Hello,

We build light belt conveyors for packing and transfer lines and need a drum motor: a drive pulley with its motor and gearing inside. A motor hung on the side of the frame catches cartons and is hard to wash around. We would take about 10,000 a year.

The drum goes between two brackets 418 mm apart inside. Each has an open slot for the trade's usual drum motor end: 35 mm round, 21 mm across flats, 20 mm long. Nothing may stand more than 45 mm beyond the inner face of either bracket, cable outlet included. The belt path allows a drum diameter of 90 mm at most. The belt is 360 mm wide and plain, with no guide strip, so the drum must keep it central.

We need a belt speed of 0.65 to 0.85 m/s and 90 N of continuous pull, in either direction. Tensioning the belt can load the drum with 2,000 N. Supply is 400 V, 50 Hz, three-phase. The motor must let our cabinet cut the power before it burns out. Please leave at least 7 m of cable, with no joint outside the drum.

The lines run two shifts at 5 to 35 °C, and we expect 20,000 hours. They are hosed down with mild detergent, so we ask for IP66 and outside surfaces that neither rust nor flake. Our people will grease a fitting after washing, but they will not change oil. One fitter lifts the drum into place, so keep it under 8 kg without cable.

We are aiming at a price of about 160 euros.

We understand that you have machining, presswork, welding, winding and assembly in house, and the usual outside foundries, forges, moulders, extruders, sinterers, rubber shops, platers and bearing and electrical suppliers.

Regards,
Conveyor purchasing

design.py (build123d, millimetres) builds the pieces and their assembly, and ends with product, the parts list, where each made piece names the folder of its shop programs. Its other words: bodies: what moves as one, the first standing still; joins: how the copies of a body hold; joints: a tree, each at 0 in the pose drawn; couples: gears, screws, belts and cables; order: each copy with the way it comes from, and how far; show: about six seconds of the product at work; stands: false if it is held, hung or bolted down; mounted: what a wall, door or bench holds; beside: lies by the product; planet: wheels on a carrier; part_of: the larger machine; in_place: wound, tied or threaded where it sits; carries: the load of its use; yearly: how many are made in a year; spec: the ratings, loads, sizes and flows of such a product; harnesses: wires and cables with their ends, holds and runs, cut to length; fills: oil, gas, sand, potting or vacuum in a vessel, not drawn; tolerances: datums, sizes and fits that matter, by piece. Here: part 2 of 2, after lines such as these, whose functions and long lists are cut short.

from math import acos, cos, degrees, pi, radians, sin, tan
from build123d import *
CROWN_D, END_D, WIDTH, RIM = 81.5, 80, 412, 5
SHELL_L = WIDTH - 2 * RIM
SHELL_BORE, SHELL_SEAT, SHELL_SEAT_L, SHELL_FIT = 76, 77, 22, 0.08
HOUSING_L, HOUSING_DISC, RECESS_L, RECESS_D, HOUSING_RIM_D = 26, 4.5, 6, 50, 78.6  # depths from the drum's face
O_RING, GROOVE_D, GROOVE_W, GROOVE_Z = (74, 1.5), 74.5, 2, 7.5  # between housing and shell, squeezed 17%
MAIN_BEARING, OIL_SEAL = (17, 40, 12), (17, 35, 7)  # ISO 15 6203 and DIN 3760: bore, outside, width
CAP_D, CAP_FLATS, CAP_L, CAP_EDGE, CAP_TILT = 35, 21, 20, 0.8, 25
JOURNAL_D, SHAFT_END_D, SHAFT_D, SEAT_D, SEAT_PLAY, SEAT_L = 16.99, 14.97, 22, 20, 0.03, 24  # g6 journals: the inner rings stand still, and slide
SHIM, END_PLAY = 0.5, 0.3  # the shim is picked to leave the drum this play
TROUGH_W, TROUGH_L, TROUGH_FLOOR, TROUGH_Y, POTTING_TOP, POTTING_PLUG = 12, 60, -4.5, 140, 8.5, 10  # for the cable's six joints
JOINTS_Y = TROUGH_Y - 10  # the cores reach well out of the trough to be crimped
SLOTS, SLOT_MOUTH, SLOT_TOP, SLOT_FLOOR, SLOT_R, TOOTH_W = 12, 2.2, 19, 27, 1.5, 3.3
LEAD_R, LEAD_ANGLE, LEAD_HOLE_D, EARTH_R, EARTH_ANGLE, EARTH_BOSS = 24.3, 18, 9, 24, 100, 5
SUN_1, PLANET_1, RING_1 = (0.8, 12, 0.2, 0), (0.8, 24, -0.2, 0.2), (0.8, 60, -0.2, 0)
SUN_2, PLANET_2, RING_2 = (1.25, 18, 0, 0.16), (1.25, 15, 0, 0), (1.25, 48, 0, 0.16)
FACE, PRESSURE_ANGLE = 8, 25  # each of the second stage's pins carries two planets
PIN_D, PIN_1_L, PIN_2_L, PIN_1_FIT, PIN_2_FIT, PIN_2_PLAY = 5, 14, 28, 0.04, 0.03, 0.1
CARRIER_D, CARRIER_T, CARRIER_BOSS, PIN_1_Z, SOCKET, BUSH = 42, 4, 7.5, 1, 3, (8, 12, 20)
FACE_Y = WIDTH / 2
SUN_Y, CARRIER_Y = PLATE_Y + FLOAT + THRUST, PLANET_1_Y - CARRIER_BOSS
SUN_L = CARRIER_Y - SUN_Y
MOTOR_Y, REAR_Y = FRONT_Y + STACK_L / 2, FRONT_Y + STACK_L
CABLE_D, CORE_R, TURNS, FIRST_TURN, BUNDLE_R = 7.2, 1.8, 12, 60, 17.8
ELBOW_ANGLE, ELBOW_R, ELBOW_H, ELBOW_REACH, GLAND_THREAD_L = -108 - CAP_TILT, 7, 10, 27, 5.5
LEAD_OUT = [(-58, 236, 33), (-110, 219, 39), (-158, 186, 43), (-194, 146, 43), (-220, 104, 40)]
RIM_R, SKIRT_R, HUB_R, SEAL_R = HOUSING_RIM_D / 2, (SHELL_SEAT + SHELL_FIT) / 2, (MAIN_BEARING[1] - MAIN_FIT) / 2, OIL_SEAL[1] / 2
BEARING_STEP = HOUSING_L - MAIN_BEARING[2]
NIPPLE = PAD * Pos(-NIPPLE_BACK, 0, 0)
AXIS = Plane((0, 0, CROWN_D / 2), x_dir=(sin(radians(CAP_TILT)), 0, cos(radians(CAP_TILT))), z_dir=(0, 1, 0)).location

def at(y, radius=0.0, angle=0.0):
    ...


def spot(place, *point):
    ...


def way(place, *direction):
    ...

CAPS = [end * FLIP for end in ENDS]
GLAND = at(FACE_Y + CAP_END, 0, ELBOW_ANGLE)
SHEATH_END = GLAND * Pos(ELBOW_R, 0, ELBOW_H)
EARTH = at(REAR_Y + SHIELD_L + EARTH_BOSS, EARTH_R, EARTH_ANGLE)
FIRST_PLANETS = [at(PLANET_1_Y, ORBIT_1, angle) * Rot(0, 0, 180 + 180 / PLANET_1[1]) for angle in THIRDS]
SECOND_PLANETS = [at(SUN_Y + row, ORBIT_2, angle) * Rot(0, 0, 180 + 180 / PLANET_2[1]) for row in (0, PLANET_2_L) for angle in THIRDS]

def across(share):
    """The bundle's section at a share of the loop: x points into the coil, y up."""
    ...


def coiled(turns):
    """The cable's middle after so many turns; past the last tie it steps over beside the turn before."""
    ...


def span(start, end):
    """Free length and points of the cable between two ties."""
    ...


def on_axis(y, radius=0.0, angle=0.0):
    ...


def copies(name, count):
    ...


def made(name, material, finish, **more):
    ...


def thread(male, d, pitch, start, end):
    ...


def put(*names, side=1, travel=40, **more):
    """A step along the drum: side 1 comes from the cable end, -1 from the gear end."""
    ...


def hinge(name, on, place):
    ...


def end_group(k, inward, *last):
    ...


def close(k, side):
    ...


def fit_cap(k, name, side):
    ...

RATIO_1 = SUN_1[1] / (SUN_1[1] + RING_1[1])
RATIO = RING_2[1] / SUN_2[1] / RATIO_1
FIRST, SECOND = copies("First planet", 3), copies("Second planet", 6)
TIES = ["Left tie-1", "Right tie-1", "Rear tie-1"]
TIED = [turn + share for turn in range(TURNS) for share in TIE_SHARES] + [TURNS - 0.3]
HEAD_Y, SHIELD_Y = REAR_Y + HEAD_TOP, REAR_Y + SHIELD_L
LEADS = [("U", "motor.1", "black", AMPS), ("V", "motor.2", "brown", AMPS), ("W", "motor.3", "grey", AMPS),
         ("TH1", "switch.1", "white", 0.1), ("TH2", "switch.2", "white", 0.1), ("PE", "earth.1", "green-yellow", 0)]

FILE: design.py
# Star for 400 V. Fuses and the contactor that the thermal switch drops are in the conveyor's cabinet.
HARNESS = {
    "name": "Motor cable", "after": "Earth screw-1",
    "ends": {
        "supply": {"by": "open", "at": coiled(TIED[-1]), "out": way(across(TIED[-1]), 0, 0, -1)},
        # The sheath ends in the gland; its cores go on, uncut, through elbow and shaft
        "jacket": {"on": "Cable gland-1", "by": "strip", "at": spot(SHEATH_END), "along": way(GLAND, -1, 0, 0),
                   "pins": {str(k + 1): spot(SHEATH_END * Rot(60 * k, 0, 0), 0, CORE_R, 0) for k in range(6)}},
        # Six insulated butt crimps, 3.2 x 15, lie in the trough in two layers and are potted there
        "joints": {"on": "Cable shaft-1", "by": "splice", "at": on_axis(JOINTS_Y), "along": [0, -1, 0],
                   "pins": {str(k + 1): spot(at(JOINTS_Y), 3.8 * (k // 3 - 0.5), 3.8 * (k % 3 - 1), 0) for k in range(6)}},
        # These two ends are joined and insulated before the stator is varnished
        "motor": {"on": "Winding-1", "by": "solder", "at": on_axis(HEAD_Y, LEAD_R, -LEAD_ANGLE), "out": [0, 1, 0], "row": way(at(0, 0, -LEAD_ANGLE), 0, 1, 0), "pitch": 2.2},
        "switch": {"on": "Thermal switch-1", "by": "solder", "at": on_axis(HEAD_Y + 3.5, LEAD_R, LEAD_ANGLE), "out": [0, 1, 0], "row": way(at(0, 0, LEAD_ANGLE), 0, 1, 0), "pitch": 2.5},
        "earth": {"on": "Earth screw-1", "by": "ring M4", "at": spot(EARTH), "out": way(EARTH, 0, -1, 0), "row": [0, 1, 0]},
    },
    "holds": {
        # Each tie grips the whole coil; it is listed once for every turn
        **{f"tie {k}": {"by": TIES[k % 3], "at": coiled(turns), "along": way(across(turns), 0, 0, 1), "after": TIES[k % 3]}
           for k, turns in enumerate(TIED[:-1])},
        **{name: {"tie": "Cable shaft-1", "at": on_axis(y, SHAFT_D / 2 + 3), "along": [0, 1, 0]} for name, y in (("trough", JOINTS_Y - 35), ("shaft", SHIELD_Y + 43))},
    },
    "runs": [
        [*[item for k in range(len(TIED) - 1) for item in (f"tie {k}", *span(*TIED[k:k + 2]))], "supply"],
        ["jacket", 321, *LEAD_OUT, "tie 0"],
        ["jacket", 114, spot(GLAND), on_axis(FACE_Y - 20), "joints"],
        ["joints", 42, on_axis(JOINTS_Y - 15, POTTING_TOP), "trough"],
        {"via": ["trough", 29, "shaft"], "cover": "white sleeve"},
        {"via": ["shaft", 60, on_axis(SHIELD_Y + 8, LEAD_R, -LEAD_ANGLE), "motor"], "cover": "white sleeve"},
        {"via": ["shaft", 55, on_axis(SHIELD_Y + 8, LEAD_R, LEAD_ANGLE), "switch"], "cover": "white sleeve"},
        ["shaft", 55, on_axis(SHIELD_Y + 15, LEAD_R, 45), "earth"],
    ],
    "cables": [{"kind": "6x0.5 off-white PVC cable", "d": CABLE_D, "from": "supply", "to": "jacket",
                "cores": [[net, str(k), str(k), colour, amps] for k, (net, _, colour, amps) in enumerate(LEADS, 1)]}],
    "wires": [wire for k, (net, end, colour, amps) in enumerate(LEADS, 1) for wire in (
        [net, f"jacket.{k}", f"joints.{k}", f"0.5 mm2 {colour}", amps], [net, f"joints.{k}", end, f"0.5 mm2 PTFE 600 V {colour}", amps])],
}

product = {
    "name": "Conveyor drum motor",
    "yearly": 10000,
    "pieces": {
        **made("Shell", "stainless steel 304", "polished stainless steel"),
        **made("End housing", "aluminium A380", "aluminium"),
        **made("Jacket", "stainless steel 304", "stainless steel"),
        **made("Lip seal", "rubber NBR", "black rubber"),
        **made("Shaft cap", "stainless steel 304", "stainless steel"),
        **made("Cable cap", "stainless steel 304", "stainless steel"),
        **made("Gear shaft", "steel C45", "steel"),
        **made("Cable shaft", "steel C45", "steel"),
        **made("Potting", "cast epoxy", "#7a4a1e plastic"),
        **made("Stator stack", "electrical steel M400-50A", "steel"),
        **made("Slot liner", "polyester film", "white plastic"),
        **made("Slot wedge", "polyester film", "white plastic", flexible=True),
        **made("Winding", "copper winding", "copper"),
        **made("Rotor stack", "electrical steel M400-50A", "steel"),
        **made("Rotor cage", "aluminium A380", "aluminium"),
        **made("Rotor shaft", "case-hardening steel 16MnCr5", "steel"),
        **made("Front shield", "aluminium A380", "aluminium"),
        **made("Rear shield", "aluminium A380", "aluminium"),
        **made("Tie rod", "stainless steel 304", "stainless steel"),  # not magnetic, so the yoke drives little current through it
        **made("Gear housing", "aluminium A380", "aluminium"),
        **made("Pin plate", "aluminium A380", "aluminium"),
        **made("Fixed ring", "PA6", "#2b2b2b plastic"),
        **made("Output ring", "PA6", "#2b2b2b plastic"),
        **made("First planet", "acetal (POM)", "white plastic"),
        **made("Second planet", "acetal (POM)", "white plastic"),
        **made("Planet carrier", "PA6-GF30", "#555a60 plastic"),
        **made("Second sun", "steel C45", "steel"),
        "Main bearing outer": {"bought": "BEARING 6203 C3", "material": "bearing steel 100Cr6", "finish": "steel"},  # open, in the oil
        "Main bearing inner": {"bought": "BEARING 6203 C3", "material": "bearing steel 100Cr6", "finish": "steel"},
        "Rotor bearing outer": {"bought": "BEARING 6001-2RS", "material": "bearing steel 100Cr6", "finish": "steel"},  # above the oil, greased for life
        "Rotor bearing inner": {"bought": "BEARING 6001-2RS", "material": "bearing steel 100Cr6", "finish": "steel"},
        "Wave washer": {"bought": "wave spring washer 22 x 27.5 x 0.3, 2.5 high when free", "material": "spring steel", "finish": "blackened steel", "grams": 0.5},
        "Shim": {"bought": f"shim ring DIN 988 17 x 24 x {SHIM}", "material": "steel DC01", "finish": "steel"},
        "Bush": {"bought": "sintered bronze bush {} x {} x {}".format(*BUSH), "material": "sintered bronze", "finish": "bronze"},
        "Oil seal": {"bought": "radial shaft seal DIN 3760 17 x 35 x 7 NBR", "material": "rubber NBR", "finish": "black rubber"},
        "O-ring": {"bought": f"ORING {O_RING[0]}x{O_RING[1]}", "material": "rubber NBR"},
        "Oil plug": {"bought": "ISO7380 M6x8"},
        "Plug ring": {"bought": "sealing ring DIN 7603 A 6 x 10 x 1, aluminium", "material": "aluminium 1050-H14", "finish": "aluminium"},
        "Set screw": {"bought": "ISO4026 M8x10", "finish": "stainless steel", "material": "stainless steel 304"},
        "Plate screw": {"bought": "ISO4762 M5x16"},
        "Earth screw": {"bought": "ISO4762 M4x10"},
        "Earth washer": {"bought": "serrated lock washer DIN 6798 A 4.3", "material": "spring steel", "finish": "zinc steel"},
        "Carrier pin": {"bought": f"ISO2338 {PIN_D}x{PIN_1_L}"},
        "Planet pin": {"bought": f"ISO2338 {PIN_D}x{PIN_2_L}"},
        "Cross pin": {"bought": "spring pin ISO 8752 5 x 30", "material": "spring steel", "finish": "blackened steel"},
        "Thermal switch": {"bought": "insulated bimetal thermal switch 130 C, 250 V 2.5 A, normally closed, with leads", "finish": "white plastic", "grams": 0.8},
        **{f"{place} tie": {"bought": "cable tie 3.6 x 200, nylon", "material": "PA6", "finish": "#f2efe4 plastic"} for place in ("Left", "Right", "Rear")},
        "Grease nipple": {"bought": "grease nipple DIN 71412 A M6x1 stainless", "material": "stainless steel 304", "finish": "stainless steel",
                          "threads": [thread(True, 6, 1, [0, 0, 0], [0, 0, -5.5])]},
        "Cable gland": {"bought": "swivel elbow cable gland M12x1.5 stainless IP68, O-ring, NBR seal for 5 to 7.5 mm", "material": "stainless steel 304",
                        "finish": "stainless steel", "threads": [thread(True, 12, 1.5, [0, 0, 0], [0, 0, -GLAND_THREAD_L])]},
    },
    "bodies": {
        "frame": ["Stator stack-1"],
        "rotor": ["Rotor shaft-1", "Rotor stack-1", "Rotor cage-1", *copies("Rotor bearing inner", 2)],
        "carrier": ["Planet carrier-1", "Second sun-1", "Bush-1", *copies("Carrier pin", 3)],
        **{name.lower(): [name] for name in FIRST + SECOND},
        "drum": ["Shell-1", "Output ring-1",
                 *[copy for name in ("End housing", "Jacket", "Oil plug", "Plug ring", "O-ring", "Lip seal", "Oil seal", "Main bearing outer") for copy in copies(name, 2)]],
    },
    "joins": [
        *[[f"{name}-{k}", f"End housing-{k}", how] for k in (1, 2)
          for name, how in (("Jacket", "glue"), ("Lip seal", "press"), ("Oil seal", "press"), ("Main bearing outer", "press"))],
        *[[housing, "Shell-1", "press"] for housing in copies("End housing", 2)],
        # Thread locker
        *[[screw, "Gear housing-1", "glue"] for screw in copies("Tie rod", 3) + copies("Plate screw", 3)],
        ["Set screw-1", "Shaft cap-1", "glue"], ["Set screw-2", "Cable cap-1", "glue"],
        # The pins carry the torque; retaining compound takes up the seats' play
        ["Gear shaft-1", "Pin plate-1", "glue"], ["Cross pin-1", "Pin plate-1", "press"],
        ["Cable shaft-1", "Rear shield-1", "glue"], ["Cross pin-2", "Rear shield-1", "press"],
        ["Potting-1", "Cable shaft-1", "glue"],
        *[[pin, "Pin plate-1", "press"] for pin in copies("Planet pin", 3)],
        *[[pin, "Planet carrier-1", "press"] for pin in copies("Carrier pin", 3)],
        # The stator's varnish
        *[[strip, "Winding-1", "glue"] for strip in copies("Slot liner", SLOTS) + copies("Slot wedge", SLOTS) + ["Thermal switch-1"]],
        *[[liner, "Stator stack-1", "glue"] for liner in copies("Slot liner", SLOTS)],
        ["Rotor cage-1", "Rotor stack-1", "overmould"], ["Rotor shaft-1", "Rotor stack-1", "press"],  # shrunk on hot
        *[[ring, "Rotor shaft-1", "press"] for ring in copies("Rotor bearing inner", 2)],
        ["Second sun-1", "Planet carrier-1", "press"],  # a push fit: the teeth carry the torque, plate and shield keep it together
        ["Bush-1", "Second sun-1", "press"],
    ],
    "joints": [
        hinge("rotor", "frame", at(MOTOR_Y)), hinge("carrier", "frame", at(SUN_Y + SUN_L / 2)), hinge("drum", "frame", at(0)),
        *[hinge(name.lower(), "carrier", place * Pos(0, 0, FACE / 2)) for name, place in zip(FIRST, FIRST_PLANETS)],
        *[hinge(name.lower(), "frame", place * Pos(0, 0, FACE / 2)) for name, place in zip(SECOND, SECOND_PLANETS)],
    ],
    "couples": [
        {"follows": "carrier", "drive": "rotor", "ratio": RATIO_1, "planet": True, "between": [FIRST[0], "Rotor shaft-1"]},
        *[{"follows": name.lower(), "drive": "rotor", "ratio": (RATIO_1 - 1) * SUN_1[1] / PLANET_1[1], "planet": True, "between": [name, "Rotor shaft-1"]} for name in FIRST],
        *[{"follows": name.lower(), "drive": "carrier", "ratio": -SUN_2[1] / PLANET_2[1], "between": [name, "Second sun-1"]} for name in SECOND],
        {"follows": "drum", "drive": SECOND[0].lower(), "ratio": PLANET_2[1] / RING_2[1], "between": ["Output ring-1", SECOND[0]]},
    ],
    "order": [
        {"group": "stator", "steps": [
            {"put": ["Stator stack-1"]}, put(*copies("Slot liner", SLOTS), travel=80), {"put": ["Winding-1"], "in_place": "wound"},
            put(*copies("Slot wedge", SLOTS), travel=100), put("Thermal switch-1")]},
        # The cage is cast in the stack; the rotor is ground to size after that, and balanced
        {"group": "rotor", "steps": [
            {"put": ["Rotor stack-1"]}, put("Rotor cage-1"), put("Rotor shaft-1", travel=130),
            put("Rotor bearing inner-1", "Rotor bearing outer-1", side=-1), put("Rotor bearing inner-2", "Rotor bearing outer-2")]},
        {"group": "carrier", "steps": [{"put": ["Second sun-1"]}, put("Bush-1", side=-1), put("Planet carrier-1"),
                                       put(*copies("Carrier pin", 3)), put(*FIRST)]},
        {"group": "plate", "steps": [
            {"put": ["Pin plate-1"]}, put("Gear shaft-1", side=-1, travel=60), {"put": ["Cross pin-1"], "from": way(AXIS, 1, 0, 0), "travel": 50},
            put(*copies("Planet pin", 3))]},
        end_group(1, 1), end_group(2, -1, *close(2, 1)),
        {"put": ["Rear shield-1"]}, put("Cable shaft-1"), {"put": ["Cross pin-2"], "from": way(AXIS, 1, 0, 0), "travel": 60},
        put("Wave washer-1", side=-1), put("@stator", side=-1), put("@rotor", side=-1, travel=130), put("Front shield-1", side=-1, travel=60),
        put("Fixed ring-1", side=-1), put("@carrier", side=-1), put("Gear housing-1", side=-1), put(*copies("Tie rod", 3), travel=160),
        put(*SECOND[3:], side=-1), put(*SECOND[:3], side=-1), put("@plate", side=-1), put(*copies("Plate screw", 3), side=-1),
        # The tie rods are tightened with both shafts' flats in one jig; the cable end is finished and wired before the shell goes on
        put("@end 2", travel=60), *fit_cap(2, "Cable cap-1", 1), put("Cable gland-1"), put("Earth washer-1"), put("Earth screw-1"),
        {"put": ["Potting-1"], "in_place": "poured"},
        # The output ring is meshed by hand before the housing is pressed in
        put("Shell-1", side=-1, travel=450), put("Output ring-1", side=-1, travel=90), put("Shim-1", side=-1, travel=60), put("@end 1", side=-1, travel=90),
        *close(1, -1), *fit_cap(1, "Shaft cap-1", -1), {"put": TIES, "in_place": "tied"},
    ],
    "harnesses": [HARNESS],
    # These press fits are drawn at the middle of their bands
    "tolerances": {
        "Shell": {"features": [{"at": [SHELL_SEAT / 2, 0, side * (SHELL_L - SHELL_SEAT_L) / 2], "size": "JS8"} for side in (1, -1)]},
        "End housing": {"features": [*[{"at": [SKIRT_R, 0, z], "size": "js8"} for z in (RIM + 1, BEARING_STEP)],
                                     {"at": [HUB_R, 0, HOUSING_L - MAIN_BEARING[2] / 2], "size": "JS7"}]},
    },
    "show": [{"move": {"rotor": 360 * RATIO}, "seconds": 6, "steady": True}],
    "stands": False,
    "mounted": ["Shaft cap-1", "Cable cap-1"],
    "beside": TIES,  # they sit on the coil of cable, which lies beside the drum
    "part_of": "belt conveyor",
    "carries": [{"on": ["Shell-1"], "newtons": 2300, "way": way(AXIS, 0, 1, 0)}],
    "fills": [{"in": "Shell-1", "of": "mineral oil", "litres": 0.3}],
    "spec": {
        "volts": 400, "watts": 85, "ip": 66, "size": [475, None, None],
        "grams": 6000,
        "flows": [{"of": "grease", "in": spot(cap * NIPPLE), "out": spot(cap, -14, 0, -4)} for cap in CAPS],
        "work": [{"drive": "rotor", "by": "motor", "out": "drum", "travel": 360 / RATIO, "newtons": 4200, "rated": 290}],
        "loads": [{"joint": "drum", "newton_metres": 4.2}],
        "mates": [[cap, f"drum motor shaft cap {CAP_D} x {CAP_FLATS} x {CAP_L}"] for cap in ("Shaft cap-1", "Cable cap-1")]
                 + [[nipple, "grease nipple DIN 71412"] for nipple in copies("Grease nipple", 2)]
                 + [["Cable cap-1", "M12x1.5"], ["Gear shaft-1", "shaft seat 6203"], ["Cable shaft-1", "shaft seat 6203"]]
                 + [[housing, "housing seat 6203"] for housing in copies("End housing", 2)],
    },
}
